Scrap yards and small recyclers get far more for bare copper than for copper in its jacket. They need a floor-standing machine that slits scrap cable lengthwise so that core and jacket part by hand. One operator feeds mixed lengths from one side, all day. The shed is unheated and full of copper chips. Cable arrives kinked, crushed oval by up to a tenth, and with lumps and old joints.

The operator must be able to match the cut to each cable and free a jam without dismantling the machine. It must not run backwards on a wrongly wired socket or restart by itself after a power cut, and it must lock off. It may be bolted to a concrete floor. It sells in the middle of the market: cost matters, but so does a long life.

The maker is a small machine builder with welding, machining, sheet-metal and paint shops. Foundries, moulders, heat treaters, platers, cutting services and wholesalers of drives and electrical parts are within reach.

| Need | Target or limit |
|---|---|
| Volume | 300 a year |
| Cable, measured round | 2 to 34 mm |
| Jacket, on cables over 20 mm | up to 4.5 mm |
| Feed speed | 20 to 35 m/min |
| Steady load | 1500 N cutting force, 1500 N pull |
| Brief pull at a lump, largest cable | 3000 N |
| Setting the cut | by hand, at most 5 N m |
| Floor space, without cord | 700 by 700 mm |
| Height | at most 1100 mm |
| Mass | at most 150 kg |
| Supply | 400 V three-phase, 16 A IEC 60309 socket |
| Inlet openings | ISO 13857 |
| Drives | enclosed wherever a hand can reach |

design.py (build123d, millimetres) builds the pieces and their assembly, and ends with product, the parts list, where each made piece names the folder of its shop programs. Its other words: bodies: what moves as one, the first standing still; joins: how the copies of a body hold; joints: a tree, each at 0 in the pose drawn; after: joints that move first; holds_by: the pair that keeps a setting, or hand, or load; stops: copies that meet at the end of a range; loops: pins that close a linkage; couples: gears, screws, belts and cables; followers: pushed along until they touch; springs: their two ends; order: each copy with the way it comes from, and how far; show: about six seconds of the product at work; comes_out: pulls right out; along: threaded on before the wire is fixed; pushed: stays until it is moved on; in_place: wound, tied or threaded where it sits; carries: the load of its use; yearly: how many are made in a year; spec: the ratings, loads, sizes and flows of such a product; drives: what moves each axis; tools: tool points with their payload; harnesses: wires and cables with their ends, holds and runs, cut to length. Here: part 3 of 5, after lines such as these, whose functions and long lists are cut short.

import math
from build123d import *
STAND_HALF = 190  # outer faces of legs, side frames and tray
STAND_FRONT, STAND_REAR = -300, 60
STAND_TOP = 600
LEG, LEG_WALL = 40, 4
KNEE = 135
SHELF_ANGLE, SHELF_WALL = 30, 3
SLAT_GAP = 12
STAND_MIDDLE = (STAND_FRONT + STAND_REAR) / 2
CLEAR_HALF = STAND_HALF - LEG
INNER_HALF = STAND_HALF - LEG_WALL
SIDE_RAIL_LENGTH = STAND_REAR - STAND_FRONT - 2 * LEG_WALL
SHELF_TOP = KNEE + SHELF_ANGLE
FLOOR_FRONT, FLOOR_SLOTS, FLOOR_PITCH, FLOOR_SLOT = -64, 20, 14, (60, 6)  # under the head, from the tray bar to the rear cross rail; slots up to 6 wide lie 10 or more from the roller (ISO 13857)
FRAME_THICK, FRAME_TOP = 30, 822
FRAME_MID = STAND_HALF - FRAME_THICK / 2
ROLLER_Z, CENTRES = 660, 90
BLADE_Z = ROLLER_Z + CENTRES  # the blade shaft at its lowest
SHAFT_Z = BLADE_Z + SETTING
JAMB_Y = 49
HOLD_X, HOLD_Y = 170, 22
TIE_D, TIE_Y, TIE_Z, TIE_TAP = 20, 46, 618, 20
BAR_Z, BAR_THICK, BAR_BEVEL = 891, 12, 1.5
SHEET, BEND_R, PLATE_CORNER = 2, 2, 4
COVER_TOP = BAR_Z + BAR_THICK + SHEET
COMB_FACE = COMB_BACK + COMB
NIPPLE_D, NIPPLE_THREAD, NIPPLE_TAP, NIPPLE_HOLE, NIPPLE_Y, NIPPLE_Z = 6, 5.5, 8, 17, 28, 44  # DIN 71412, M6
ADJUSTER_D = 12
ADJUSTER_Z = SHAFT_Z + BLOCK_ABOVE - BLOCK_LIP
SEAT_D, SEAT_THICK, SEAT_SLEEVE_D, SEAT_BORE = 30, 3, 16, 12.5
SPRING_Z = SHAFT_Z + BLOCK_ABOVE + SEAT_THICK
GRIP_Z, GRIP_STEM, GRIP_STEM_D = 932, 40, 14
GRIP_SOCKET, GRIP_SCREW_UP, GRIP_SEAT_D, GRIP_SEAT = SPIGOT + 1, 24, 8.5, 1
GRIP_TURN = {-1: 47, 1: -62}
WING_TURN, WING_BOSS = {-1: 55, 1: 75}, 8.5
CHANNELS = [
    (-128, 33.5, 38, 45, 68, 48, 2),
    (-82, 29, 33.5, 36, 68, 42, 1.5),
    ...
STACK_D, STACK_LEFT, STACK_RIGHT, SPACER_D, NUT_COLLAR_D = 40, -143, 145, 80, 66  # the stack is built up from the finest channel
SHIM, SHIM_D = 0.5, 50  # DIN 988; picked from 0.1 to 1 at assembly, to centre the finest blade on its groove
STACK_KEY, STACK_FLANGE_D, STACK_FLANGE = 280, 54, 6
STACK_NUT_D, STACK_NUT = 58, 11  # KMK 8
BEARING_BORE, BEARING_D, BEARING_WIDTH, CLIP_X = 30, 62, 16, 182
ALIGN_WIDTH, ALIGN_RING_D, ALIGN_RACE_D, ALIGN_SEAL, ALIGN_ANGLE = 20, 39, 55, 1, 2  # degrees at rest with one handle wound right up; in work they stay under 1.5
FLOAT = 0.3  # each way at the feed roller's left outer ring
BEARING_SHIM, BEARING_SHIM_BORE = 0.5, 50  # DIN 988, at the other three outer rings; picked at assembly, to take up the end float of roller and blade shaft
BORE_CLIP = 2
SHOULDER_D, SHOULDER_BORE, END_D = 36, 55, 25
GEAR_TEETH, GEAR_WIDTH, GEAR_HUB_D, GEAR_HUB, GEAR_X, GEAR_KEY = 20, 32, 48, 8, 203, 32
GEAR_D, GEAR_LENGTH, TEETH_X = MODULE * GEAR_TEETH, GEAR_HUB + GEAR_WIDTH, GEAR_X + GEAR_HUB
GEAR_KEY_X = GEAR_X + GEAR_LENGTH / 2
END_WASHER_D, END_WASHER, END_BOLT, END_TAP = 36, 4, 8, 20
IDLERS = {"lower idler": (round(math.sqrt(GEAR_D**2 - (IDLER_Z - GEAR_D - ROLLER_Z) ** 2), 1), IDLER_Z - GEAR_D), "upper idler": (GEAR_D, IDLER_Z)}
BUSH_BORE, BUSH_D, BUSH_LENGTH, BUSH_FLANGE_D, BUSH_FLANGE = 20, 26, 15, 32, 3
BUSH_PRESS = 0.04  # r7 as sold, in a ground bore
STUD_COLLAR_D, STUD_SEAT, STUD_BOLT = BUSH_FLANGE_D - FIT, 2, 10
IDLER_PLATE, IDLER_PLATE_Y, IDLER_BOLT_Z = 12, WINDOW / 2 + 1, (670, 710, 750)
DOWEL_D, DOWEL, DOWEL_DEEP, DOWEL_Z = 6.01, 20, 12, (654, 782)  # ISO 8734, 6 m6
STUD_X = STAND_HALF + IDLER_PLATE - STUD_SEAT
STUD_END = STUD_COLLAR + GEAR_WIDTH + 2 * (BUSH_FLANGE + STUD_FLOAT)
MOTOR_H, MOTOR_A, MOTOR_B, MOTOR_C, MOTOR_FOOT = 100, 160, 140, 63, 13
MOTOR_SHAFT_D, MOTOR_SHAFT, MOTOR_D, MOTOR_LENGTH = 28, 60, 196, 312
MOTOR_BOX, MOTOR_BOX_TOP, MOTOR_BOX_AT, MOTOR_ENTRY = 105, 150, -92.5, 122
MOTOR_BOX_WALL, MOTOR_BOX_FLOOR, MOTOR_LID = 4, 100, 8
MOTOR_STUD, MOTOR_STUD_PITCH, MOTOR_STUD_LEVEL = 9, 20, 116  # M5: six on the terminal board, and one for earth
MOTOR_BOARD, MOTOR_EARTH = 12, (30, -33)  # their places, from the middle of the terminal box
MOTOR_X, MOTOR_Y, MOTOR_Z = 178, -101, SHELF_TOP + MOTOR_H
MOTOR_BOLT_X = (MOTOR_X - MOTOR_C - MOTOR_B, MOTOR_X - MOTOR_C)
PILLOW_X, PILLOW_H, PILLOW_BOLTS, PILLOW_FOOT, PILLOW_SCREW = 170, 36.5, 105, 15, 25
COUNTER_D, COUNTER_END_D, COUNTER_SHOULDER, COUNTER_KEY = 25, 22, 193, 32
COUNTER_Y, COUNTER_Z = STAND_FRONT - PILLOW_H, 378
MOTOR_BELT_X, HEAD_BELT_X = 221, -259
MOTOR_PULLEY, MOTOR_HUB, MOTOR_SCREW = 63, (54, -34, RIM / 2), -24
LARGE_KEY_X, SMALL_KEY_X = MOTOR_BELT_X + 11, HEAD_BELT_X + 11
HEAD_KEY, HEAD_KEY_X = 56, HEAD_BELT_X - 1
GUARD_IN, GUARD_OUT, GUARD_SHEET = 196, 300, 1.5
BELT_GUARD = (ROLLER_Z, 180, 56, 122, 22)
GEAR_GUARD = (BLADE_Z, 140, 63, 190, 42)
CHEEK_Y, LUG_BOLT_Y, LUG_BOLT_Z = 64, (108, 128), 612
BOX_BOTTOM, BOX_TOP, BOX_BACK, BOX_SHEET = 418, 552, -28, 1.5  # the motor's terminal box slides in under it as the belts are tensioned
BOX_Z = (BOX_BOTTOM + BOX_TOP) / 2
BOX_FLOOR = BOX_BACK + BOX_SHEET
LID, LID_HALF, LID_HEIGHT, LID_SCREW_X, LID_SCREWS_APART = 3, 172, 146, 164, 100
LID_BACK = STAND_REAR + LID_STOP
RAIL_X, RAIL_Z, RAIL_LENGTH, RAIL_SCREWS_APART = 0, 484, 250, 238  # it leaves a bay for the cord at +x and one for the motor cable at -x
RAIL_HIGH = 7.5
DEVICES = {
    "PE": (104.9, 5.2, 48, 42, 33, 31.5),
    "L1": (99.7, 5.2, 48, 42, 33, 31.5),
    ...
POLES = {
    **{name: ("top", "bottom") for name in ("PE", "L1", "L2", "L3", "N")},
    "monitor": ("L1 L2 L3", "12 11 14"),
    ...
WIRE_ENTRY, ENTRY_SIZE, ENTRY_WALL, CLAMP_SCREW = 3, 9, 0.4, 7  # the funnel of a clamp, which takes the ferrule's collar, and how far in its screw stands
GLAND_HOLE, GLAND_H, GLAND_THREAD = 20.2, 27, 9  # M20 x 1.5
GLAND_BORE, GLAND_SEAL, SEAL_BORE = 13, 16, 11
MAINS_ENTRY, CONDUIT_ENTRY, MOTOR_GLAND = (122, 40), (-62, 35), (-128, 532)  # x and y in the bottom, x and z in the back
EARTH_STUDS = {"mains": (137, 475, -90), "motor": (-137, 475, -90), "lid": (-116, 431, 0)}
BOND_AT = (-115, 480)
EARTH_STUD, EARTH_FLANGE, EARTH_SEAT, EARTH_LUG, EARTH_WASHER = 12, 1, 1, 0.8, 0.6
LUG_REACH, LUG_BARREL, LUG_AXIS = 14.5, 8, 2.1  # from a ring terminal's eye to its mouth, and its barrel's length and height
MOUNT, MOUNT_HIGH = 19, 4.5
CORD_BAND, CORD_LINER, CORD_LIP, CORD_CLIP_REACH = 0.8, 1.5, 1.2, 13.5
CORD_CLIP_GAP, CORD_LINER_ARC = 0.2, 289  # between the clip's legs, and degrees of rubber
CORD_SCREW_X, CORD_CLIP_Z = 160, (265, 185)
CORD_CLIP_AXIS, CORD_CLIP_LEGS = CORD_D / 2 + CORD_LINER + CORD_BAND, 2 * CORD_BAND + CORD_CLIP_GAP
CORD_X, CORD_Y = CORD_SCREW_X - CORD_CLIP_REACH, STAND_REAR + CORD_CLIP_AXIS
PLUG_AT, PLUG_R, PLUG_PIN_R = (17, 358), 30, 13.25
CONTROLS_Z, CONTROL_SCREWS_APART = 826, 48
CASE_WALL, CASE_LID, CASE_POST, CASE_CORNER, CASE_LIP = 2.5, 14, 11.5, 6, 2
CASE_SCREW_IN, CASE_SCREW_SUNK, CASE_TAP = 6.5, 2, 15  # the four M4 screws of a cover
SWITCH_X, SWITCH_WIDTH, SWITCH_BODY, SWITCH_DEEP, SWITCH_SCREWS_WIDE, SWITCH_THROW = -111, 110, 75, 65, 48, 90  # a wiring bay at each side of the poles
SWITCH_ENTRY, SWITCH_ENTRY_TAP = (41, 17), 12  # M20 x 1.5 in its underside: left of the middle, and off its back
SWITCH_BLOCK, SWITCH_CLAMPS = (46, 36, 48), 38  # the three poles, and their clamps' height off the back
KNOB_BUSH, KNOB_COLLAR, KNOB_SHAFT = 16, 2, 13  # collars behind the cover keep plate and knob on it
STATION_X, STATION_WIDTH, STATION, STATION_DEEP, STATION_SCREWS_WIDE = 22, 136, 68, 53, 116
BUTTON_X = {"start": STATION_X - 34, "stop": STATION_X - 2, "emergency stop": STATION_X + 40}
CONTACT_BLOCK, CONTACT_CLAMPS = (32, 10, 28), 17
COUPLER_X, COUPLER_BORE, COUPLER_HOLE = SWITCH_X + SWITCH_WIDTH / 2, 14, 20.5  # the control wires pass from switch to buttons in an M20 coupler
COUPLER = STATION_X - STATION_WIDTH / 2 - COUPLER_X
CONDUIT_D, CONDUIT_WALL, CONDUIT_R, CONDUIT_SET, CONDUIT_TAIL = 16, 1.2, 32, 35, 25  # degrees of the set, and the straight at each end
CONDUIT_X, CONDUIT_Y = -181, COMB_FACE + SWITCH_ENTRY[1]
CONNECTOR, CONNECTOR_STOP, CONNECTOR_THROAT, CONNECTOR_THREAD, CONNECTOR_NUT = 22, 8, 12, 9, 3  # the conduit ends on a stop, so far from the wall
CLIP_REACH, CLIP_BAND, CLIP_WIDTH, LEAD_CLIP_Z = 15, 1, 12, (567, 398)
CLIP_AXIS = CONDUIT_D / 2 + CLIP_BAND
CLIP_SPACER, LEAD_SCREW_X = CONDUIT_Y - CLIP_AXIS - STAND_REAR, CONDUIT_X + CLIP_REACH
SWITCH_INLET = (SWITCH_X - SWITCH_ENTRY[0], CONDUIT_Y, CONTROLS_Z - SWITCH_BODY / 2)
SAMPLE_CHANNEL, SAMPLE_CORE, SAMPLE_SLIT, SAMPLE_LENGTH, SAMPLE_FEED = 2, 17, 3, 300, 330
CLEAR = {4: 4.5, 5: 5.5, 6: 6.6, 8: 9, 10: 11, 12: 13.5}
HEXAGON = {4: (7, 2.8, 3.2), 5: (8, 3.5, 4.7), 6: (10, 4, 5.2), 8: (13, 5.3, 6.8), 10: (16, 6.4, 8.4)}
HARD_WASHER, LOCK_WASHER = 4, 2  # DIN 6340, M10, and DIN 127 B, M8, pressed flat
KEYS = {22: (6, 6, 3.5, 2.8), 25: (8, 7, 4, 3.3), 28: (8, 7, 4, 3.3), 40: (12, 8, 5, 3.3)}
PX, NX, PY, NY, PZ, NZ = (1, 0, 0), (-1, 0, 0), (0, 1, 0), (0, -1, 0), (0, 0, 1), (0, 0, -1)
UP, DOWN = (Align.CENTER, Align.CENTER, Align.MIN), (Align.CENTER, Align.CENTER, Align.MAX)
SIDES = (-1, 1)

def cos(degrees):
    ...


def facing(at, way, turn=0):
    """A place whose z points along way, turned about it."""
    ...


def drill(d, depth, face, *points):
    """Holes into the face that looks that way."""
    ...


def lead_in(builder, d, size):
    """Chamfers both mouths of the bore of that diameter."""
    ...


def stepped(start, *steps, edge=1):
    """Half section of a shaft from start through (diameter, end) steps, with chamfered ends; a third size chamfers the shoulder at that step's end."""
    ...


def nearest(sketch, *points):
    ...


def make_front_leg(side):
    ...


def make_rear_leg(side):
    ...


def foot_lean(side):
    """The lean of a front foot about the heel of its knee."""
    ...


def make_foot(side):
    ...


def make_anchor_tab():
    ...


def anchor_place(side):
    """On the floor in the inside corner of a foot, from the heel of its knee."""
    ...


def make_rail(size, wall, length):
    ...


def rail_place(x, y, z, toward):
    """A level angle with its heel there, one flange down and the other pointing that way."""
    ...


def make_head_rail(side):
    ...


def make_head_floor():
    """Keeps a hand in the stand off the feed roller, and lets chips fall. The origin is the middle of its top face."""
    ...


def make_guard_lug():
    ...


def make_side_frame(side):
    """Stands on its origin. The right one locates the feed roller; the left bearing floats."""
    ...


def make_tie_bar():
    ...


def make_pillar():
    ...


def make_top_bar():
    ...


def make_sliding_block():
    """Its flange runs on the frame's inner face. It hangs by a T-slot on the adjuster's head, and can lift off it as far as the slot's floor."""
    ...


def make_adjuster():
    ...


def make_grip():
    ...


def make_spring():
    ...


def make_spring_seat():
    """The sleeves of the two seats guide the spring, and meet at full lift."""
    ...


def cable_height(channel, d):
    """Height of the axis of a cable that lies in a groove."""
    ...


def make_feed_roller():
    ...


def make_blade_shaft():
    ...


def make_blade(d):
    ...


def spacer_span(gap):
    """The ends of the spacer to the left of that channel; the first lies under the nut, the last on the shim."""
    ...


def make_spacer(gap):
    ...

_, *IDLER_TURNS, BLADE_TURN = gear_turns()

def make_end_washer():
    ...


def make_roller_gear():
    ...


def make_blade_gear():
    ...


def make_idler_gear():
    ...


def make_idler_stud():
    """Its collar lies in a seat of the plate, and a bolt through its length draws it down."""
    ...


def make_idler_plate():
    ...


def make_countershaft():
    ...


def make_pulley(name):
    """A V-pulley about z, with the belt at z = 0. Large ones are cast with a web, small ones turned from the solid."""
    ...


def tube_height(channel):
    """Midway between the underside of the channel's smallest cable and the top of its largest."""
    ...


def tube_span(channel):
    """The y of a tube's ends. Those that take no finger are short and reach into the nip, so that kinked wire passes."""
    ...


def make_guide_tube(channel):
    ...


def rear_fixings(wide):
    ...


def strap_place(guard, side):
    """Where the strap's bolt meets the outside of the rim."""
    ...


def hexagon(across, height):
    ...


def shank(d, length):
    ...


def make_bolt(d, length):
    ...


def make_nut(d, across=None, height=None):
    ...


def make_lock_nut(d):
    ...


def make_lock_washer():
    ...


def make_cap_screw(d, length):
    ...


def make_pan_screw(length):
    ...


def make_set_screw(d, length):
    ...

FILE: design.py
def make_ring(bore, d, length, edge=0):
    """Washers, bushes and bearing rings."""
    with BuildPart() as ring:
        Cylinder(d / 2, length, align=UP)
        if edge:
            chamfer(ring.edges().filter_by(GeomType.CIRCLE), edge)
        drill(bore, length, NZ, (0, 0, 0))
    return ring.part


def make_aligning_inner_ring():
    """With its balls and seals; the origin is the centre of the race."""
    with BuildPart() as ring:
        Sphere(ALIGN_RACE_D / 2 - 0.05)
        Cylinder(BEARING_D / 2, ALIGN_WIDTH - 2 * ALIGN_SEAL, mode=Mode.INTERSECT)
        Cylinder(ALIGN_RING_D / 2, ALIGN_WIDTH)
        Cylinder(BEARING_BORE / 2, ALIGN_WIDTH, mode=Mode.SUBTRACT)
    return ring.part


def make_aligning_outer_ring():
    with BuildPart() as ring:
        Cylinder(BEARING_D / 2, ALIGN_WIDTH)
        chamfer(ring.edges().filter_by(GeomType.CIRCLE), 0.3)
        Sphere(ALIGN_RACE_D / 2, mode=Mode.SUBTRACT)
    return ring.part


def make_idler_bush():
    with BuildPart() as bush:
        Cylinder(BUSH_FLANGE_D / 2, BUSH_FLANGE, align=UP)
        Cylinder((BUSH_D + BUSH_PRESS) / 2, BUSH_LENGTH - BUSH_FLANGE, align=DOWN)
        drill(BUSH_BORE, BUSH_LENGTH, PZ, (0, 0, BUSH_FLANGE))
        rims = bush.edges().filter_by(GeomType.CIRCLE).group_by(Axis.Z)
        chamfer(rims[0] + rims[-1], 0.6)
    return bush.part


def make_dowel():
    with BuildPart() as dowel:
        Cylinder(DOWEL_D / 2, DOWEL, align=UP)
        chamfer(dowel.edges().filter_by(GeomType.CIRCLE), 0.4)
    return dowel.part


def make_grease_nipple():
    """DIN 71412 B, M6; the head leans toward +x."""
    head = Plane(Pos(0, 0, 4.5) * Rot(0, 45, 0))
    with BuildPart() as nipple:
        with BuildSketch():
            RegularPolygon(4.5, 6, major_radius=False, rotation=30)
        extrude(amount=8)
        add(shank(NIPPLE_D, NIPPLE_THREAD))
        with BuildSketch(Plane(head.origin, head.x_dir, NY)):
            Polygon((0, 0), (3, 0), (3, 5), (2.45, 6.4), (2.45, 7.8), (3.25, 8.8), (3.25, 9.9), (1.6, 12.5), (0, 12.5), align=None)
        revolve(axis=Axis(head.origin, head.z_dir))
        drill(2.5, 10, NZ, (0, 0, -NIPPLE_THREAD))
    return nipple.part


def make_key(d, length):
    width, height, *_ = KEYS[d]
    with BuildPart() as key:
        with BuildSketch():
            SlotOverall(length, width)
        extrude(amount=height)
        chamfer(key.edges().group_by(Axis.Z)[0] + key.edges().group_by(Axis.Z)[-1], 0.4)
    return key.part


def key_place(d, at):
    return Plane((d / 2 - KEYS[d][2], 0, at), PZ, PX).location


def set_screw_place(d, at):
    """An M8 x 10 set screw with its tip on the key."""
    _, height, depth, _ = KEYS[d]
    return facing((d / 2 - depth + height + 10, 0, at), PX)

def make_shaft_circlip():
    with BuildPart() as clip:
        with BuildSketch():
            with Locations((0, 0.7)):
                Circle(17.1)
            with Locations((-4.2, -16.3), (4.2, -16.3)):
                Circle(2.6)
                Circle(1, mode=Mode.SUBTRACT)
            Circle(14.3, mode=Mode.SUBTRACT)
            Rectangle(4.2, 20, align=(Align.CENTER, Align.MAX), mode=Mode.SUBTRACT)
        extrude(amount=1.5)
    return clip.part


def make_bore_circlip():
    with BuildPart() as clip:
        with BuildSketch():
            Circle(32.5)
            with Locations((0, -1.1)):
                Circle(28.1, mode=Mode.SUBTRACT)
            with Locations((-6.8, -27), (6.8, -27)):
                Circle(3.2)
                Circle(1.25, mode=Mode.SUBTRACT)
            Rectangle(8.1, 34, align=(Align.CENTER, Align.MAX), mode=Mode.SUBTRACT)
        extrude(amount=BORE_CLIP)
    return clip.part


def make_stack_nut():
    with BuildPart() as nut:
        with BuildSketch(Plane.XZ):
            Polygon((STACK_D / 2, 0), (25, 0), (STACK_NUT_D / 2, 2), (STACK_NUT_D / 2, STACK_NUT), (STACK_D / 2, STACK_NUT), align=None)
        revolve(axis=Axis.Z)
        with PolarLocations(STACK_NUT_D / 2, 4, start_angle=45):
            Box(5, 6, STACK_NUT, align=UP, mode=Mode.SUBTRACT)
        with BuildSketch(Plane.YZ.offset(STACK_NUT_D / 2)), Locations((0, STACK_NUT / 2)):  # socket of the screw that presses the locking insert on the thread
            RegularPolygon(1.5, 6, major_radius=False)
        extrude(amount=-3, mode=Mode.SUBTRACT)
    return nut.part


def make_wing_nut():
    with BuildPart() as nut:
        with BuildSketch(Plane.XZ) as wings:
            for side in SIDES:
                Polygon(*[(side * x, z) for x, z in ((6.6, 1.3), (14.4, 2.1), (24, 14.4), (24, 24), (16.3, 24), (8.5, 8), (6.6, 8))], align=None)
            fillet([v for v in wings.vertices() if v.Y > 10], 2.9)
        extrude(amount=2.1, both=True)
        Cone(10, 8.5, WING_BOSS, align=UP)
        drill(ADJUSTER_D, 24, NZ, (0, 0, 0))
    return nut.part


def make_pillow_housing():
    """The foot stands on z = 0 with its bolts on x; the shaft lies along y."""
    with BuildPart() as housing:
        with BuildSketch():
            RectangleRounded(140, 38, 8)
            with GridLocations(PILLOW_BOLTS, 0, 2, 1):
                SlotOverall(18, 13, mode=Mode.SUBTRACT)
        extrude(amount=PILLOW_FOOT)
        with BuildSketch(Plane.XY.offset(PILLOW_H)) as barrel:
            Polygon((0, -21), (27, -21), (28, -16), (34.5, -16), (34.5, 16), (28, 16), (27, 21), (0, 21), align=None)
            fillet(barrel.vertices().group_by(Axis.X)[-1], 5)
            fillet(nearest(barrel, (27, -21), (27, 21)), 2)
            with Locations((36, 0)):  # rib round the crown
                RectangleRounded(6, 9, 1.4, align=(Align.MAX, Align.CENTER))
        revolve(axis=Axis((0, 0, PILLOW_H), PY))
        with BuildSketch(Plane.XZ):
            Polygon((-39, PILLOW_FOOT), (39, PILLOW_FOOT), (33.5, PILLOW_H + 6), (-33.5, PILLOW_H + 6), align=None)
        extrude(amount=10, both=True)
        with Locations(Pos(0, 0, PILLOW_H) * Rot(0, 40, 0)):  # grease nipple
            Cylinder(3.5, 39, align=UP)
            Cylinder(2.2, 43, align=UP)
        drill(37.1, 42, PY, (0, 21, PILLOW_H))
    return housing.part


def make_pillow_ring():
    with BuildPart() as ring:
        with Locations((0, 0, PILLOW_SCREW + 5)):
            Cylinder(18.5, PILLOW_SCREW + 23, align=DOWN)
        chamfer(ring.edges().filter_by(GeomType.CIRCLE), 0.6)
        Cylinder(COUNTER_D / 2, 4 * PILLOW_SCREW, mode=Mode.SUBTRACT)
        drill(6, 8, PX, (18.5, 0, PILLOW_SCREW))
    return ring.part


# Bought: the boxes of motor, main switch and buttons, which open for wiring


def case_inside(width, height, wall):
    """The room between the walls and the four corner posts."""
    with BuildSketch(mode=Mode.PRIVATE) as room:
        Rectangle(width - 2 * wall, height - 2 * wall)
        with GridLocations(width, height, 2, 2):
            RectangleRounded(2 * CASE_POST, 2 * CASE_POST, 4, mode=Mode.SUBTRACT)
    return room.sketch


def case_screws(width, height, z):
    return [(i * (width / 2 - CASE_SCREW_IN), k * (height / 2 - CASE_SCREW_IN), z) for i in SIDES for k in SIDES]


def case_lid(width, height, depth, wall, corner, over=0):
    """Its seam lies at z = 0, and four lips centre it."""
    with BuildPart(mode=Mode.PRIVATE) as lid:
        with BuildSketch():
            RectangleRounded(width + 2 * over, height + 2 * over, corner)
        extrude(amount=depth)
        fillet(lid.edges().group_by(Axis.Z)[-1], 2)
        for inset_x, inset_y in ((wall + 0.3, CASE_POST + 1), (CASE_POST + 1, wall + 0.3)):
            with BuildSketch():
                Rectangle(width - 2 * inset_x, height - 2 * inset_y)
            extrude(amount=-CASE_LIP, taper=20)
        extrude(Pos(0, 0, -CASE_LIP) * case_inside(width, height, wall + CASE_LIP), amount=CASE_LIP + depth - wall, mode=Mode.SUBTRACT)
        drill(CLEAR[4], depth, PZ, *case_screws(width, height, depth))
        drill(8.6, CASE_SCREW_SUNK, PZ, *case_screws(width, height, depth))
    return lid.part


# Bought: motor, drawn with its shaft along z from the shoulder and its feet toward -y


TERMINAL_BOX = facing((0, 0, MOTOR_BOX_AT), PY)
MOTOR_STUDS = [*[(-MOTOR_STUD_PITCH / 2, MOTOR_BOARD + k * MOTOR_STUD_PITCH) for k in (-1, 0, 1)], MOTOR_EARTH]  # U1, V1, W1 and earth


def terminal_box():
    """Drawn upright over the motor's axis, with the gland toward -y."""
    nut = HEXAGON[5][2]
    with BuildPart(mode=Mode.PRIVATE) as box:
        with BuildSketch(Plane.XY.offset(MOTOR_BOX_FLOOR)):
            Rectangle(MOTOR_BOX, MOTOR_BOX)
            add(case_inside(MOTOR_BOX, MOTOR_BOX, MOTOR_BOX_WALL), mode=Mode.SUBTRACT)
        extrude(amount=MOTOR_BOX_TOP - MOTOR_LID - MOTOR_BOX_FLOOR)
        drill(4, CASE_TAP, PZ, *case_screws(MOTOR_BOX, MOTOR_BOX, MOTOR_BOX_TOP - MOTOR_LID))
        entry = (0, -MOTOR_BOX / 2, MOTOR_ENTRY)
        drill(GLAND_BORE, MOTOR_BOX_WALL, NY, entry)
        add(facing(entry, NY) * make_gland())
        with BuildSketch(Plane.XY.offset(MOTOR_BOX_FLOOR)):  # terminal board and earth boss
            with Locations((0, MOTOR_BOARD)):
                RectangleRounded(MOTOR_STUD_PITCH + 16, 2 * MOTOR_STUD_PITCH + 16, 3)
            with Locations(MOTOR_EARTH):
                Circle(6)
        extrude(amount=MOTOR_STUD_LEVEL - nut - MOTOR_BOX_FLOOR)
        star = [(-x, y) for x, y in MOTOR_STUDS[:3]]
        with Locations(*[(*at, MOTOR_STUD_LEVEL - nut) for at in MOTOR_STUDS + star]):
            Cylinder(5, nut, align=UP)
            Cylinder(2.5, nut + MOTOR_STUD, align=UP)
        with Locations((*star[1], MOTOR_STUD_LEVEL)):  # W2, U2 and V2 are linked in star, for 400 V
            Box(9, 2 * MOTOR_STUD_PITCH + 9, 1, align=UP)
        with Locations(*[(*at, MOTOR_STUD_LEVEL + 1) for at in star]):
            add(hexagon(HEXAGON[5][0], nut))
    return box.part


def make_motor_lid():
    return case_lid(MOTOR_BOX, MOTOR_BOX, MOTOR_LID, MOTOR_BOX_WALL, 3, over=2)


def make_motor_housing():
    front, back = -27.5, 78.5 - MOTOR_LENGTH
    middle = -MOTOR_C - MOTOR_B / 2
    with BuildPart() as housing:
        with BuildSketch(Plane.XY.offset(front)):
            Circle(86)
            with PolarLocations(MOTOR_D / 2 - 10, 36):
                Rectangle(20, 3.5)
        extrude(amount=back - front)
        with Locations((0, 0, front)):
            Cylinder(94, 23.5, align=DOWN)
            Cylinder(90, 17.5, align=UP)
            Cylinder(39, -front - 1, align=UP)
        for side in SIDES:
            with Locations((side * 74, MOTOR_FOOT / 2 - MOTOR_H, middle)):
                Box(46, MOTOR_FOOT, MOTOR_B + 36)
            with Locations((side * 59, 25 - MOTOR_H, middle)):
                Box(16, 50, MOTOR_B + 36)
        drill(12, MOTOR_FOOT, NY, *[(side * MOTOR_A / 2, -MOTOR_H, middle + k * MOTOR_B / 2) for side in SIDES for k in SIDES])
        with Locations((0, MOTOR_BOX_FLOOR, MOTOR_BOX_AT)):
            Box(MOTOR_BOX, 32, MOTOR_BOX, align=(Align.CENTER, Align.MAX, Align.CENTER))
        add(TERMINAL_BOX * terminal_box())
        drill(MOTOR_SHAFT_D + 0.2, MOTOR_LENGTH, PZ, (0, 0, 0))
        with Locations((0, 0, middle)):
            Cylinder(43.5, 109, mode=Mode.SUBTRACT)
    return housing.part


def make_motor_cowl():
    with BuildPart() as cowl:
        with Locations((0, 0, -MOTOR_LENGTH)):
            Cylinder(MOTOR_D / 2, 78.5, align=UP)
        fillet(cowl.edges().group_by(Axis.Z)[0], 10)
        with Locations((0, 0, 3 - MOTOR_LENGTH)):
            Cylinder(92, MOTOR_D, align=UP, mode=Mode.SUBTRACT)
        with BuildSketch(Plane.XY.offset(-MOTOR_LENGTH)):  # air grille
            for r in (72, 60, 48, 36, 24):
                Circle(r + 3.5)
                Circle(r - 3.5, mode=Mode.SUBTRACT)
            with PolarLocations(0, 3):
                Rectangle(MOTOR_D, 8, mode=Mode.SUBTRACT)
        extrude(amount=4, mode=Mode.SUBTRACT)
    return cowl.part


def make_motor_shaft():
    width, height, depth, _ = KEYS[MOTOR_SHAFT_D]
    with BuildPart() as shaft:
        with BuildSketch(Plane.XZ):
            Polygon(*stepped(20 - MOTOR_LENGTH, (MOTOR_SHAFT_D, MOTOR_SHAFT)), align=None)
        revolve(axis=Axis.Z)
        with Locations((0, MOTOR_SHAFT_D / 2 - depth + height / 2, MOTOR_SHAFT / 2)):
            Box(width, height, 50)
        drill(10, 20, PZ, (0, 0, MOTOR_SHAFT))
        with Locations((0, 0, -MOTOR_C - MOTOR_B / 2)):
            Cylinder(43, 103)  # rotor
        with Locations((0, 0, 39 - MOTOR_LENGTH)):  # fan
            Cylinder(20, 31)
            with PolarLocations(43, 7):
                Box(55, 3, 31)
    return shaft.part


# Bought: electrics


def make_gland():
    """Drawn tight: the cap has closed the seal on the cable."""
    with BuildPart() as gland:
        Cylinder(12, GLAND_H, align=UP)
        fillet(gland.edges().sort_by(Axis.Z)[-1], 4.5)
        with Locations((0, 0, 0), (0, 0, 9)):
            add(hexagon(25, 7))
        add(shank(20, GLAND_THREAD))
        drill(GLAND_BORE, GLAND_THREAD + GLAND_H - GLAND_SEAL, NZ, (0, 0, -GLAND_THREAD))
        drill(SEAL_BORE, GLAND_SEAL, PZ, (0, 0, GLAND_H))
    return gland.part


def make_conduit_connector():
    """M20 x 1.5; its nut closes a ring on the conduit, which it holds and earths, and its throat keeps the cores off the cut end."""
    with BuildPart() as connector:
        Cylinder(10.5, CONNECTOR, align=UP)
        add(hexagon(24, 6))
        with Locations((0, 0, CONNECTOR - 12)):
            add(hexagon(24, 12))
        add(shank(20, CONNECTOR_THREAD))
        drill(CONDUIT_D, CONNECTOR - CONNECTOR_STOP, PZ, (0, 0, CONNECTOR))
        drill(CONNECTOR_THROAT, CONNECTOR + CONNECTOR_THREAD, PZ, (0, 0, CONNECTOR))
        fillet(connector.edges().filter_by(GeomType.CIRCLE).group_by(SortBy.RADIUS)[0], 0.8)
    return connector.part


def make_din_rail():
    """Top-hat rail 35 x 7.5."""
    half = [(13.5, 0), (13.5, 6.5), (17.5, 6.5), (17.5, 7.5), (12.5, 7.5), (12.5, 1)]
    with BuildPart() as rail:
        with BuildSketch(Plane.YZ):
            Polygon(*half, *[(-y, z) for y, z in half[::-1]], align=None)
        extrude(amount=RAIL_LENGTH / 2, both=True)
        drill(CLEAR[4], 1, NZ, *[(k * RAIL_SCREWS_APART / 2, 0, 0) for k in SIDES])
    return rail.part


def screw_clamps(width, height, level, front, poles):
    """A row of funnels at each end of a block that stands on the origin, and over each clamp the well of its screw."""
    pitch = width / poles
    with Locations((0, 0, level)), GridLocations(pitch, height, poles, 2):
        Box(min(pitch - 2 * ENTRY_WALL, ENTRY_SIZE), 2 * WIRE_ENTRY, ENTRY_SIZE, mode=Mode.SUBTRACT)
    with Locations((0, 0, level + ENTRY_SIZE / 2 + 2)), GridLocations(pitch, height - 2 * CLAMP_SCREW, poles, 2):
        Cylinder(min(0.35 * pitch, 3), front, align=UP, mode=Mode.SUBTRACT)


def make_rail_device(width, height, depth, nose, shoulder, poles):
    """The rail's back lies at z = 0; wires enter from above and below."""
    with BuildPart() as device:
        with Locations((0, 0, 2)):
            Box(width, height, shoulder + 5.5, align=UP)
            Box(width, nose, depth + 5.5, align=UP)
            Box(width, 33.6, 5.5, align=UP, mode=Mode.SUBTRACT)
        with Locations((0, 0, RAIL_HIGH)):
            Box(width, 35.2, 1.2, align=DOWN, mode=Mode.SUBTRACT)
        if poles:
            screw_clamps(width, height, RAIL_HIGH + shoulder / 2, depth, poles)
    return device.part


def contact_block(length, width, depth, level, poles):
    with BuildPart(mode=Mode.PRIVATE) as block:
        Box(width, length, depth, align=UP)
        screw_clamps(width, length, level, depth, poles)
    return block.part


def enclosure(width, height, depth, screws_wide, link_side):
    """The base of a moulded box, with threaded inserts behind and in its posts, and the coupler's hole on that side."""
    with BuildPart(mode=Mode.PRIVATE) as box:
        with BuildSketch():
            RectangleRounded(width, height, CASE_CORNER)
        extrude(amount=depth - CASE_LID)
        extrude(Pos(0, 0, CASE_WALL) * case_inside(width, height, CASE_WALL), amount=depth, mode=Mode.SUBTRACT)
        with Locations(*rear_fixings(screws_wide)):
            Cylinder(4, 11, align=UP)
        drill(4, 10, NZ, *[(*at, 0) for at in rear_fixings(screws_wide)])
        drill(4, CASE_TAP, PZ, *case_screws(width, height, depth - CASE_LID))
        drill(COUPLER_HOLE, CASE_WALL, (link_side, 0, 0), (link_side * width / 2, 0, SWITCH_ENTRY[1]))
        lead_in(box, COUPLER_HOLE, 0.5)
    return box.part


def make_switch_body():
    inlet = (SWITCH_ENTRY[0], -SWITCH_BODY / 2, SWITCH_ENTRY[1])
    with BuildPart() as body:
        add(enclosure(SWITCH_WIDTH, SWITCH_BODY, SWITCH_DEEP, SWITCH_SCREWS_WIDE, -1))
        add(Rot(0, 0, 90) * contact_block(*SWITCH_BLOCK, SWITCH_CLAMPS, 3))
        Cylinder(6, SWITCH_DEEP - CASE_WALL - 2 * KNOB_COLLAR - 0.5, align=UP)  # the coupling for the knob's shaft
        drill(6, KNOB_SHAFT + 1, PZ, (0, 0, SWITCH_DEEP))
        with Locations(facing(inlet, NY)):
            Cylinder(12.5, SWITCH_ENTRY_TAP, align=DOWN)
        drill(20, SWITCH_ENTRY_TAP, NY, inlet)
    return body.part


def make_switch_cover():
    with BuildPart() as cover:
        add(case_lid(SWITCH_WIDTH, SWITCH_BODY, CASE_LID, CASE_WALL, CASE_CORNER))
        drill(KNOB_BUSH, CASE_WALL, PZ, (0, 0, CASE_LID))
    return cover.part


def padlock_hole():
    """Through collar and knob, in line at 0."""
    drill(7, 48, PX, (24, 0, 13))


def make_switch_plate():
    with BuildPart() as plate:
        with BuildSketch():
            RectangleRounded(48, 48, 3)
        extrude(amount=3)
        Cylinder(21, 19, align=UP)
        drill(36, 16, PZ, (0, 0, 19))
        Cylinder(KNOB_BUSH / 2, CASE_WALL, align=DOWN)
        with Locations((0, 0, -CASE_WALL)):
            Cylinder(KNOB_BUSH / 2 + KNOB_COLLAR, KNOB_COLLAR, align=DOWN)
        Hole(3)
        padlock_hole()
    return plate.part


def make_switch_knob():
    with BuildPart() as knob:
        with BuildSketch(Plane.XY.offset(7)):
            SlotOverall(34, 10, rotation=90)
        extrude(amount=26, taper=3)
        with Locations((0, 0, 3.2)):
            Cylinder(14.5, 4.6, align=UP)
        Cylinder(2.9, 2 * KNOB_SHAFT)
        with Locations((0, 0, -CASE_WALL - KNOB_COLLAR - 0.2)):
            Cylinder(5, KNOB_COLLAR, align=DOWN)
        padlock_hole()
    return knob.part


def make_button_station():
    with BuildPart() as station:
        add(enclosure(STATION_WIDTH, STATION, STATION_DEEP, STATION_SCREWS_WIDE, 1))
        for x in BUTTON_X.values():
            add(Pos(STATION_X - x, 0, 0) * contact_block(*CONTACT_BLOCK, CONTACT_CLAMPS, 1))
    return station.part


def make_station_cover():
    """It carries the buttons, which bear on the contact blocks in the base: no wire goes to it."""
    with BuildPart() as cover:
        add(Pos(0, 0, STATION_DEEP - CASE_LID) * case_lid(STATION_WIDTH, STATION, CASE_LID, CASE_WALL, CASE_CORNER))
        for name, x in BUTTON_X.items():
            with Locations((STATION_X - x, 0, STATION_DEEP)):
                Cylinder(14.75, 11, align=UP)
                Cylinder(11, STATION_DEEP - CONTACT_BLOCK[2], align=DOWN)
            drill(18.3 if name == "emergency stop" else 22.8, 11, PZ, (STATION_X - x, 0, STATION_DEEP + 11))
    return cover.part


def make_coupler():
    with BuildPart() as coupler:
        add(hexagon(24, COUPLER))
        add(shank(20, GLAND_THREAD))
        add(facing((0, 0, COUPLER), NZ) * shank(20, GLAND_THREAD))
        drill(COUPLER_BORE, COUPLER + 2 * GLAND_THREAD, NZ, (0, 0, -GLAND_THREAD))
        lead_in(coupler, COUPLER_BORE, 1)
    return coupler.part


def make_button_cap():
    with BuildPart() as cap:
        with Locations((0, 0, STATION_DEEP + 5)):
            Cylinder(11.25, 6, align=UP)
        fillet(cap.edges().sort_by(Axis.Z)[-1], 0.8)
    return cap.part


def make_stop_mushroom():
    with BuildPart() as head:
        with Locations((0, 0, STATION_DEEP + 20)):
            Cylinder(20, 19, align=UP)
        fillet(head.edges().sort_by(Axis.Z)[-1], 9)
        with Locations((0, 0, STATION_DEEP + 5)):
            Cylinder(9, 15, align=UP)
    return head.part


def make_earth_stud():
    """ISO 13918 PT, M5, as welded."""
    with BuildPart() as stud:
        with BuildSketch(Plane.XZ):
            Polygon(*stepped(0, (6.5, EARTH_FLANGE), (4.5, EARTH_FLANGE + EARTH_SEAT), (5, EARTH_STUD), edge=0.2), align=None)
        revolve(axis=Axis.Z)
    return stud.part


def make_ring_terminal():
    with BuildPart() as terminal:
        with BuildSketch():
            Circle(4.75)
            Rectangle(8, 3.4, align=(Align.MIN, Align.CENTER))
            Circle(2.65, mode=Mode.SUBTRACT)
        extrude(amount=EARTH_LUG)
        with BuildSketch(Plane.YZ.offset(LUG_REACH - LUG_BARREL)), Locations((0, LUG_AXIS)):
            Circle(2)
            Circle(1.3, mode=Mode.SUBTRACT)
        extrude(amount=LUG_BARREL)
    return terminal.part


def make_lead_clip():
    """The screw is at the origin, the conduit runs along y."""
    with BuildPart() as clip:
        with BuildSketch(Plane.XZ):
            with Locations((CLIP_REACH, 0)):
                Rectangle(CLIP_REACH + CLIP_WIDTH / 2, 2 * CLIP_BAND, align=(Align.MAX, Align.MIN))
            with Locations((CLIP_REACH, CLIP_AXIS)):
                Circle(CLIP_AXIS)
                Circle(CONDUIT_D / 2, mode=Mode.SUBTRACT)
        extrude(amount=CLIP_WIDTH / 2, both=True)
        fillet(clip.edges().filter_by(Axis.Z).group_by(Axis.X)[0], PLATE_CORNER)
        drill(CLEAR[5], 2 * CLIP_BAND, NZ, (0, 0, 0))
    return clip.part


def make_cord_clip():
    """The cord runs along y over the origin, and the screw stands toward +x."""
    r, knee = CORD_CLIP_AXIS - CORD_BAND / 2, CORD_LINER + CORD_BAND / 2
    upper, end = 1.5 * CORD_BAND + CORD_CLIP_GAP, CORD_CLIP_REACH + CLIP_WIDTH / 2
    fall = math.degrees(math.asin((CORD_CLIP_AXIS - upper - knee) / (r + knee)))
    knee_x = (r + knee) * cos(fall)
    with BuildPart() as band:
        with BuildLine(Plane.XZ) as path:
            Line((end, CORD_BAND / 2), (0, CORD_BAND / 2))
            CenterArc((0, CORD_CLIP_AXIS), r, -90, -270 - fall)
            CenterArc((knee_x, upper + knee), knee, 180 - fall, 90 + fall)
            Line((knee_x, upper), (end, upper))
        with BuildSketch(Plane((end, 0, CORD_BAND / 2), PY, NX)):
            Rectangle(CLIP_WIDTH, CORD_BAND)
        sweep(path=path.line)
        drill(5.3, CORD_CLIP_LEGS, NZ, (CORD_CLIP_REACH, 0, 0))
        fillet(band.edges().filter_by(Axis.Z).group_by(Axis.X)[-1], PLATE_CORNER)
    return band.part


def make_cord_clip_liner():
    """A rubber channel that grips the band's edges."""
    with BuildPart() as liner:
        with BuildSketch(Plane.YZ):
            with Locations((0, -CORD_BAND)):
                Rectangle(CLIP_WIDTH + 2 * CORD_LIP, 2 * CORD_BAND + CORD_LINER, align=(Align.CENTER, Align.MIN))
                Rectangle(CLIP_WIDTH - 4, 2 * CORD_BAND, mode=Mode.SUBTRACT)
            Rectangle(CLIP_WIDTH, CORD_BAND, align=(Align.CENTER, Align.MIN), mode=Mode.SUBTRACT)
        revolve(axis=Axis((0, 0, CORD_CLIP_AXIS), PY), revolution_arc=CORD_LINER_ARC)
        split(bisect_by=Plane.XY)  # the screw presses its lips flat on the leg
    return liner.part


def make_tie_mount():
    """A tie passes under its bridge either way."""
    with BuildPart() as mount:
        with BuildSketch():
            RectangleRounded(MOUNT, MOUNT, 2)
        extrude(amount=1.5)
        Box(8, 8, MOUNT_HIGH, align=UP)
        with Locations((0, 0, 1.5)):
            Box(8, 4, 1.8, align=UP, mode=Mode.SUBTRACT)
            Box(4, 8, 1.8, align=UP, mode=Mode.SUBTRACT)
    return mount.part


def make_plug():
    """IEC 60309, 16 A, 3P + N + E; the cord leaves its grip at the origin."""
    with BuildPart() as plug:
        with BuildSketch(Plane.XZ):
            Polygon((0, 0), (14, 0), (16, 24), (27, 45), (27, 84), (PLUG_R, 84), (PLUG_R, 92), (28, 92), (28, 128), (25.5, 128), (25.5, 92), (0, 92), align=None)
        revolve(axis=Axis.Z)
        with Locations((0, 0, 92)), PolarLocations(PLUG_PIN_R, 5):
            Cylinder(2.5, 34, align=UP)
        with Locations((PLUG_PIN_R, 0, 92)):  # the earth pin is thicker, and lies at the key: 6 h
            Cylinder(3.5, 34, align=UP)
        with Locations((28.5, 0, 104)):
            Cylinder(2.5, 24, align=UP)
    return plug.part


# The work


def make_sample_jacket():
    d = CHANNELS[SAMPLE_CHANNEL][1]
    with BuildPart() as jacket:
        with BuildSketch():
            Circle(d / 2)
            Circle(SAMPLE_CORE / 2, mode=Mode.SUBTRACT)
            Rectangle(SAMPLE_SLIT, d, align=(Align.CENTER, Align.MIN), mode=Mode.SUBTRACT)
        extrude(amount=SAMPLE_LENGTH)
    return jacket.part


def make_sample_core():
    with BuildPart() as core:
        Cylinder(SAMPLE_CORE / 2, SAMPLE_LENGTH, align=UP)
    return core.part


SAMPLE_AT = (CHANNELS[SAMPLE_CHANNEL][0], -6, cable_height(SAMPLE_CHANNEL, CHANNELS[SAMPLE_CHANNEL][1]))
GUARDS = {-1: BELT_GUARD, 1: GEAR_GUARD}
MOTOR_PLACE, PLUG_PLACE = facing((MOTOR_X, MOTOR_Y, MOTOR_Z), PX), facing((*PLUG_AT, PLUG_R), NX, -90)
EARTHS = [*[facing((x, BOX_FLOOR, z), PY, turn) for x, z, turn in EARTH_STUDS.values()], facing((BOND_AT[0], LID_BACK, BOND_AT[1]), NY)]
EARTH_LUGS = [place * Pos(0, 0, EARTH_FLANGE + EARTH_SEAT) for place in EARTHS]
MOTOR_LUGS = [MOTOR_PLACE * TERMINAL_BOX * Pos(*at, MOTOR_STUD_LEVEL) * Rot(0, 0, turn) for at, turn in zip(MOTOR_STUDS, (180, 180, 180, 90))]
GLANDS = [facing((*MAINS_ENTRY, BOX_BOTTOM), NZ), facing((MOTOR_GLAND[0], BOX_BACK, MOTOR_GLAND[1]), NY)]

if __name__ == "__main__":
    feed_axis, blade_axis = facing((0, 0, ROLLER_Z), PX), facing((0, 0, SHAFT_Z), PX, BLADE_TURN)
    counter_axis, motor_axis = facing((0, COUNTER_Y, COUNTER_Z), PX), facing((0, MOTOR_Y, MOTOR_Z), PX, 90)
    motor_feet = [(x, MOTOR_Y + k * MOTOR_A / 2) for x in MOTOR_BOLT_X for k in SIDES]
    pillow_bolts = [(s * PILLOW_X, COUNTER_Z + k * PILLOW_BOLTS / 2) for s in SIDES for k in SIDES]
    pillow_rings = [facing((s * PILLOW_X, COUNTER_Y, COUNTER_Z), (-s, 0, 0), -90 * -s) for s in SIDES]
    bearings = [facing((s * CLIP_X, 0, z), (s, 0, 0)) for z in (ROLLER_Z, SHAFT_Z) for s in SIDES]
    pillars = [(s * FRAME_MID, k * JAMB_Y) for s in SIDES for k in SIDES]
    adjusters = [Pos(s * FRAME_MID, 0, 0) * Rot(0, 0, GRIP_TURN[s]) for s in SIDES]
    idler_axes = [facing((0, *at), PX, turn) for at, turn in zip(IDLERS.values(), IDLER_TURNS)]
    studs = [facing((STUD_X, *at), PX) for at in IDLERS.values()]
    shaft_ends = [*[axis * Pos(0, 0, TEETH_X + GEAR_WIDTH) for axis in (feed_axis, blade_axis)], bearings[2]]
    blades = [blade_axis * Pos(0, 0, channel[0]) * make_blade(channel[4]) for channel in CHANNELS]
    spacers = [blade_axis * Pos(0, 0, spacer_span(gap)[0]) * make_spacer(gap) for gap in range(len(CHANNELS) + 1)]
    tubes = [facing((channel[0], tube_span(k)[0], tube_height(k)), NY) * make_guide_tube(k) for k, channel in enumerate(CHANNELS)]
    straps = [strap_place(GUARDS[s], s) for s in SIDES]
    devices = {name: facing((x, BOX_FLOOR, RAIL_Z), PY) * make_rail_device(*sizes, len(POLES[name][0].split())) for name, (x, *sizes) in DEVICES.items()}
    switch, station, start, stop, emergency = [facing((x, COMB_FACE, CONTROLS_Z), PY) for x in (SWITCH_X, STATION_X, *BUTTON_X.values())]
    connectors = [facing((*CONDUIT_ENTRY, BOX_BOTTOM), NZ), facing(SWITCH_INLET, NZ, 30)]
    clips = [facing((LEAD_SCREW_X, STAND_REAR, z), PY) for z in LEAD_CLIP_Z]
    cord_clips = [facing((CORD_X, STAND_REAR, z), PY, 180) for z in CORD_CLIP_Z]
    coupler = facing((COUPLER_X, CONDUIT_Y, CONTROLS_Z), PX, 30)
    covers = [(switch, SWITCH_WIDTH, SWITCH_BODY, SWITCH_DEEP), (station, STATION_WIDTH, STATION, STATION_DEEP), (MOTOR_PLACE * TERMINAL_BOX, MOTOR_BOX, MOTOR_BOX, MOTOR_BOX_TOP)]
    lid_bolts = [(s * LID_SCREW_X, BOX_Z + k * LID_SCREWS_APART / 2) for s in SIDES for k in SIDES]
    rail_screws = [RAIL_X + k * RAIL_SCREWS_APART / 2 for k in SIDES]
    motor_at, counter_at, roller_at = (MOTOR_Y, MOTOR_Z), (COUNTER_Y, COUNTER_Z), (0, ROLLER_Z)

    shelf_bar, idler = make_rail(SHELF_ANGLE, SHELF_WALL, 2 * CLEAR_HALF), make_idler_gear()
    washer, hard_washer, toothed_washer = make_ring(10.5, 20, 2), make_ring(10.5, 28, HARD_WASHER), make_ring(5.3, 10, EARTH_WASHER)
    m6x12, m8x16, m4x10, m4x20 = make_bolt(6, 12), make_bolt(8, 16), make_pan_screw(10), make_pan_screw(20)

    assembly = Compound(children=[
        Pos(-STAND_HALF, STAND_FRONT, KNEE) * make_front_leg(-1),  # Front left leg-1
        Pos(STAND_HALF, STAND_FRONT, KNEE) * make_front_leg(1),  # Front right leg-1
        Pos(-STAND_HALF, STAND_REAR, KNEE) * make_rear_leg(-1),  # Rear left leg-1
        Pos(STAND_HALF, STAND_REAR, KNEE) * make_rear_leg(1),  # Rear right leg-1
        Pos(-STAND_HALF, STAND_FRONT, KNEE) * foot_lean(-1) * make_foot(-1),  # Left hand foot-1
        Pos(-STAND_HALF, STAND_REAR, KNEE) * Rot(0, 0, -90) * foot_lean(-1) * make_foot(-1),  # Left hand foot-2
        Pos(STAND_HALF, STAND_FRONT, KNEE) * foot_lean(1) * make_foot(1),  # Right hand foot-1
        Pos(STAND_HALF, STAND_REAR, KNEE) * Rot(0, 0, 90) * foot_lean(1) * make_foot(1),  # Right hand foot-2
        *[Pos(s * STAND_HALF, y, KNEE) * Rot(0, 0, s * turn) * anchor_place(s) * make_anchor_tab() for s in SIDES for y, turn in ((STAND_FRONT, 0), (STAND_REAR, 90))],  # Anchor tab
        rail_place(0, STAND_FRONT, SHELF_TOP, PY) * shelf_bar,  # Shelf bar-1
        rail_place(0, STAND_REAR, SHELF_TOP, NY) * shelf_bar,  # Shelf bar-2

        *[rail_place(x + k * (SLAT_GAP / 2 + SHELF_ANGLE), STAND_MIDDLE, SHELF_TOP, (-k, 0, 0)) * shelf_bar for x in MOTOR_BOLT_X for k in SIDES],  # Shelf bar
        *[rail_place(s * INNER_HALF, STAND_MIDDLE, SHELF_TOP, (-s, 0, 0)) * make_rail(SHELF_ANGLE, SHELF_WALL, SIDE_RAIL_LENGTH) for s in SIDES],  # Shelf side rail
        *[rail_place(0, y, STAND_TOP, way) * make_rail(LEG, LEG_WALL, 2 * CLEAR_HALF) for y, way in ((STAND_FRONT, PY), (STAND_REAR, NY))],  # Top cross rail
        rail_place(-INNER_HALF, STAND_MIDDLE, STAND_TOP, PX) * make_head_rail(-1),  # Left head rail-1
        rail_place(INNER_HALF, STAND_MIDDLE, STAND_TOP, NX) * make_head_rail(1),  # Right head rail-1
        Pos(0, (FLOOR_FRONT + STAND_REAR - LEG) / 2, STAND_TOP) * make_head_floor(),  # Head floor-1
        *[facing((s * (STAND_HALF + GUARD_IN) / 2, 0, LUG_BOLT_Z), PX) * make_guard_lug() for s in SIDES],  # Guard lug

        Pos(-FRAME_MID, 0, STAND_TOP) * make_side_frame(-1),  # Left side frame-1
        Pos(FRAME_MID, 0, STAND_TOP) * make_side_frame(1),  # Right side frame-1
        *[facing((0, k * TIE_Y, TIE_Z), PX) * make_tie_bar() for k in SIDES],  # Tie bar
        *[facing((s * STAND_HALF, k * TIE_Y, TIE_Z), (s, 0, 0)) * make_bolt(10, 45) for s in SIDES for k in SIDES],  # Tie bolt
        *[facing((s * HOLD_X, k * HOLD_Y, STAND_TOP - LEG_WALL), NZ) * make_cap_screw(10, 20) for s in SIDES for k in SIDES],  # Head screw
        *[Pos(x, y, FRAME_TOP) * make_pillar() for x, y in pillars],  # Pillar
        *[Pos(x, y, COVER_TOP) * make_nut(10) for x, y in pillars],  # Pillar nut
        *[Pos(s * FRAME_MID, 0, BAR_Z) * make_top_bar() for s in SIDES],  # Top bar
        *[Pos(s * FRAME_MID, 0, SHAFT_Z) * Rot(0, 0, 90 - 90 * s) * make_sliding_block() for s in SIDES],  # Sliding block
        *[facing((s * STAND_HALF, k * NIPPLE_Y, SHAFT_Z + NIPPLE_Z), (s, 0, 0), 90 * s) * make_grease_nipple() for s in SIDES for k in SIDES],  # Grease nipple
        *[place * Pos(0, 0, ADJUSTER_Z) * make_adjuster() for place in adjusters],  # Adjuster
        *[place * Pos(0, 0, GRIP_Z) * make_grip() for place in adjusters],  # Grip
        *[place * facing((0, GRIP_STEM_D / 2 - GRIP_SEAT, GRIP_Z + GRIP_SCREW_UP), PY) * make_pan_screw(8) for place in adjusters],  # Grip screw
        *[facing((s * FRAME_MID, 0, COVER_TOP), PZ, WING_TURN[s]) * make_wing_nut() for s in SIDES],  # Wing nut
        *[Pos(s * FRAME_MID, 0, SPRING_Z) * make_spring() for s in SIDES],  # Spring
        *[facing((s * FRAME_MID, 0, z), way) * make_spring_seat() for z, way in ((SPRING_Z - SEAT_THICK, PZ), (BAR_Z, NZ)) for s in SIDES],  # Spring seat

        feed_axis * make_feed_roller(),  # Feed roller-1
        blade_axis * make_blade_shaft(),  # Blade shaft-1
        blade_axis * key_place(STACK_D, 0) * make_key(STACK_D, STACK_KEY),  # Stack key-1
        blade_axis * facing((0, 0, STACK_LEFT), NZ) * make_stack_nut(),  # Stack nut-1
        blade_axis * Pos(0, 0, STACK_RIGHT - SHIM) * make_ring(STACK_D, SHIM_D, SHIM),  # Stack shim-1
        *blades[:2],  # Blade 68
        *blades[2:4],  # Blade 78
        blades[4],  # Blade 88-1
        *blades[5:7],  # Blade 90
        *blades[7:9],  # Blade 93
        *blades[9:],  # Blade 94
        spacers[0],  # Collar A-1
        spacers[1],  # Collar B-1
        spacers[2],  # Collar C-1
        spacers[3],  # Collar D-1
        spacers[4],  # Collar E-1
        spacers[5],  # Collar F-1
        spacers[6],  # Wide spacer-1
        spacers[7],  # Middle spacer-1
        *spacers[8:11],  # Narrow spacer
        spacers[11],  # End spacer-1
        *[place * Pos(0, 0, -BEARING_WIDTH) * make_ring(BEARING_BORE, 40.2, BEARING_WIDTH) for place in bearings[:2]],  # Bearing inner ring
        *[place * Pos(0, 0, -BEARING_WIDTH) * make_ring(40.8, BEARING_D, BEARING_WIDTH, 0.3) for place in bearings[:2]],  # Bearing outer ring
        *[place * Pos(0, 0, -ALIGN_WIDTH / 2) * make_aligning_inner_ring() for place in bearings[2:]],  # Aligning inner ring
        *[place * Pos(0, 0, -ALIGN_WIDTH / 2) * make_aligning_outer_ring() for place in bearings[2:]],  # Aligning outer ring
        *[place * make_shaft_circlip() for place in (*bearings[:2], bearings[3])],  # Shaft circlip
        *[place * Pos(0, 0, play) * make_bore_circlip() for place, play in zip(bearings, (FLOAT, BEARING_SHIM, BEARING_SHIM, BEARING_SHIM))],  # Bore circlip
        *[place * make_ring(BEARING_SHIM_BORE, BEARING_D, BEARING_SHIM) for place in bearings[1:]],  # Bearing shim
        feed_axis * Pos(0, 0, TEETH_X) * make_roller_gear(),  # Roller gear-1
        blade_axis * Pos(0, 0, TEETH_X) * make_blade_gear(),  # Blade gear-1
        *[axis * key_place(END_D, GEAR_KEY_X) * make_key(END_D, GEAR_KEY) for axis in (feed_axis, blade_axis)],  # Gear key
        facing((STAND_HALF, 0, BLADE_Z), PX) * make_idler_plate(),  # Idler plate-1
        *[facing((STAND_HALF - DOWEL / 2, JAMB_Y, z), PX) * make_dowel() for z in DOWEL_Z],  # Dowel
        *[facing((STAND_HALF + IDLER_PLATE, JAMB_Y, z), PX) * make_bolt(8, 25) for z in IDLER_BOLT_Z],  # Idler plate bolt
        *[stud * make_idler_stud() for stud in studs],  # Idler stud
        *[stud * Pos(0, 0, STUD_END) * hard_washer for stud in studs],  # Stud washer
        *[stud * Pos(0, 0, STUD_END + HARD_WASHER) * make_bolt(STUD_BOLT, 60) for stud in studs],  # Stud bolt
        *[axis * Pos(0, 0, TEETH_X) * idler for axis in idler_axes],  # Idler gear
        *[facing((TEETH_X + (1 + s) * GEAR_WIDTH / 2, *at), (s, 0, 0)) * make_idler_bush() for at in IDLERS.values() for s in SIDES],  # Idler bush
        *[place * make_end_washer() for place in shaft_ends],  # End washer
        *[place * Pos(0, 0, END_WASHER) * make_lock_washer() for place in shaft_ends],  # End lock washer
        *[place * Pos(0, 0, END_WASHER + LOCK_WASHER) * make_bolt(END_BOLT, 20) for place in shaft_ends],  # End bolt

        MOTOR_PLACE * make_motor_housing(),  # Motor housing-1
        MOTOR_PLACE * make_motor_cowl(),  # Motor cowl-1
        MOTOR_PLACE * make_motor_shaft(),  # Motor shaft-1
        MOTOR_PLACE * TERMINAL_BOX * Pos(0, 0, MOTOR_BOX_TOP - MOTOR_LID) * make_motor_lid(),  # Terminal box lid-1
        *[place * make_ring_terminal() for place in MOTOR_LUGS],  # Terminal ring
        *[place * Pos(0, 0, EARTH_LUG) * toothed_washer for place in MOTOR_LUGS],  # Terminal washer
        *[place * Pos(0, 0, EARTH_LUG + EARTH_WASHER) * make_nut(5) for place in MOTOR_LUGS],  # Terminal nut
        *[facing((x, y, SHELF_TOP - SHELF_WALL), NZ) * hard_washer for x, y in motor_feet],  # Slat washer
        *[facing((x, y, SHELF_TOP - SHELF_WALL - HARD_WASHER), NZ) * make_bolt(10, 40) for x, y in motor_feet],  # Motor bolt
        *[Pos(x, y, SHELF_TOP + MOTOR_FOOT) * washer for x, y in motor_feet],  # Motor washer
        *[Pos(x, y, SHELF_TOP + MOTOR_FOOT + 2) * make_lock_nut(10) for x, y in motor_feet],  # Motor nut
        counter_axis * make_countershaft(),  # Countershaft-1
        *[Plane((s * PILLOW_X, STAND_FRONT, COUNTER_Z), PZ, NY).location * make_pillow_housing() for s in SIDES],  # Pillow block
        *[place * make_pillow_ring() for place in pillow_rings],  # Pillow ring
        *[place * facing((COUNTER_D / 2 + 6, 0, PILLOW_SCREW), PX) * make_set_screw(6, 6) for place in pillow_rings],  # Ring screw
        *[facing((x, STAND_FRONT - PILLOW_FOOT, z), NY) * washer for x, z in pillow_bolts],  # Pillow washer
        *[facing((x, STAND_FRONT + LEG_WALL, z), PY) * washer for x, z in pillow_bolts],  # Pillow washer
        *[facing((x, STAND_FRONT - PILLOW_FOOT - 2, z), NY) * make_bolt(10, 40) for x, z in pillow_bolts],  # Pillow bolt
        *[facing((x, STAND_FRONT + LEG_WALL + 2, z), PY) * make_lock_nut(10) for x, z in pillow_bolts],  # Pillow nut
        motor_axis * Pos(0, 0, MOTOR_BELT_X) * make_pulley("Motor pulley"),  # Motor pulley-1
        counter_axis * Pos(0, 0, MOTOR_BELT_X) * make_pulley("Large pulley"),  # Large pulley-1
        counter_axis * Pos(0, 0, HEAD_BELT_X) * make_pulley("Small pulley"),  # Small pulley-1
        feed_axis * Pos(0, 0, HEAD_BELT_X) * make_pulley("Head pulley"),  # Head pulley-1
        *[counter_axis * key_place(COUNTER_END_D, x) * make_key(COUNTER_END_D, COUNTER_KEY) for x in (SMALL_KEY_X, LARGE_KEY_X)],  # Countershaft key
        feed_axis * key_place(END_D, HEAD_KEY_X) * make_key(END_D, HEAD_KEY),  # Head key-1
        motor_axis * set_screw_place(MOTOR_SHAFT_D, MOTOR_BELT_X + MOTOR_SCREW) * make_set_screw(8, 10),  # Pulley screw-1
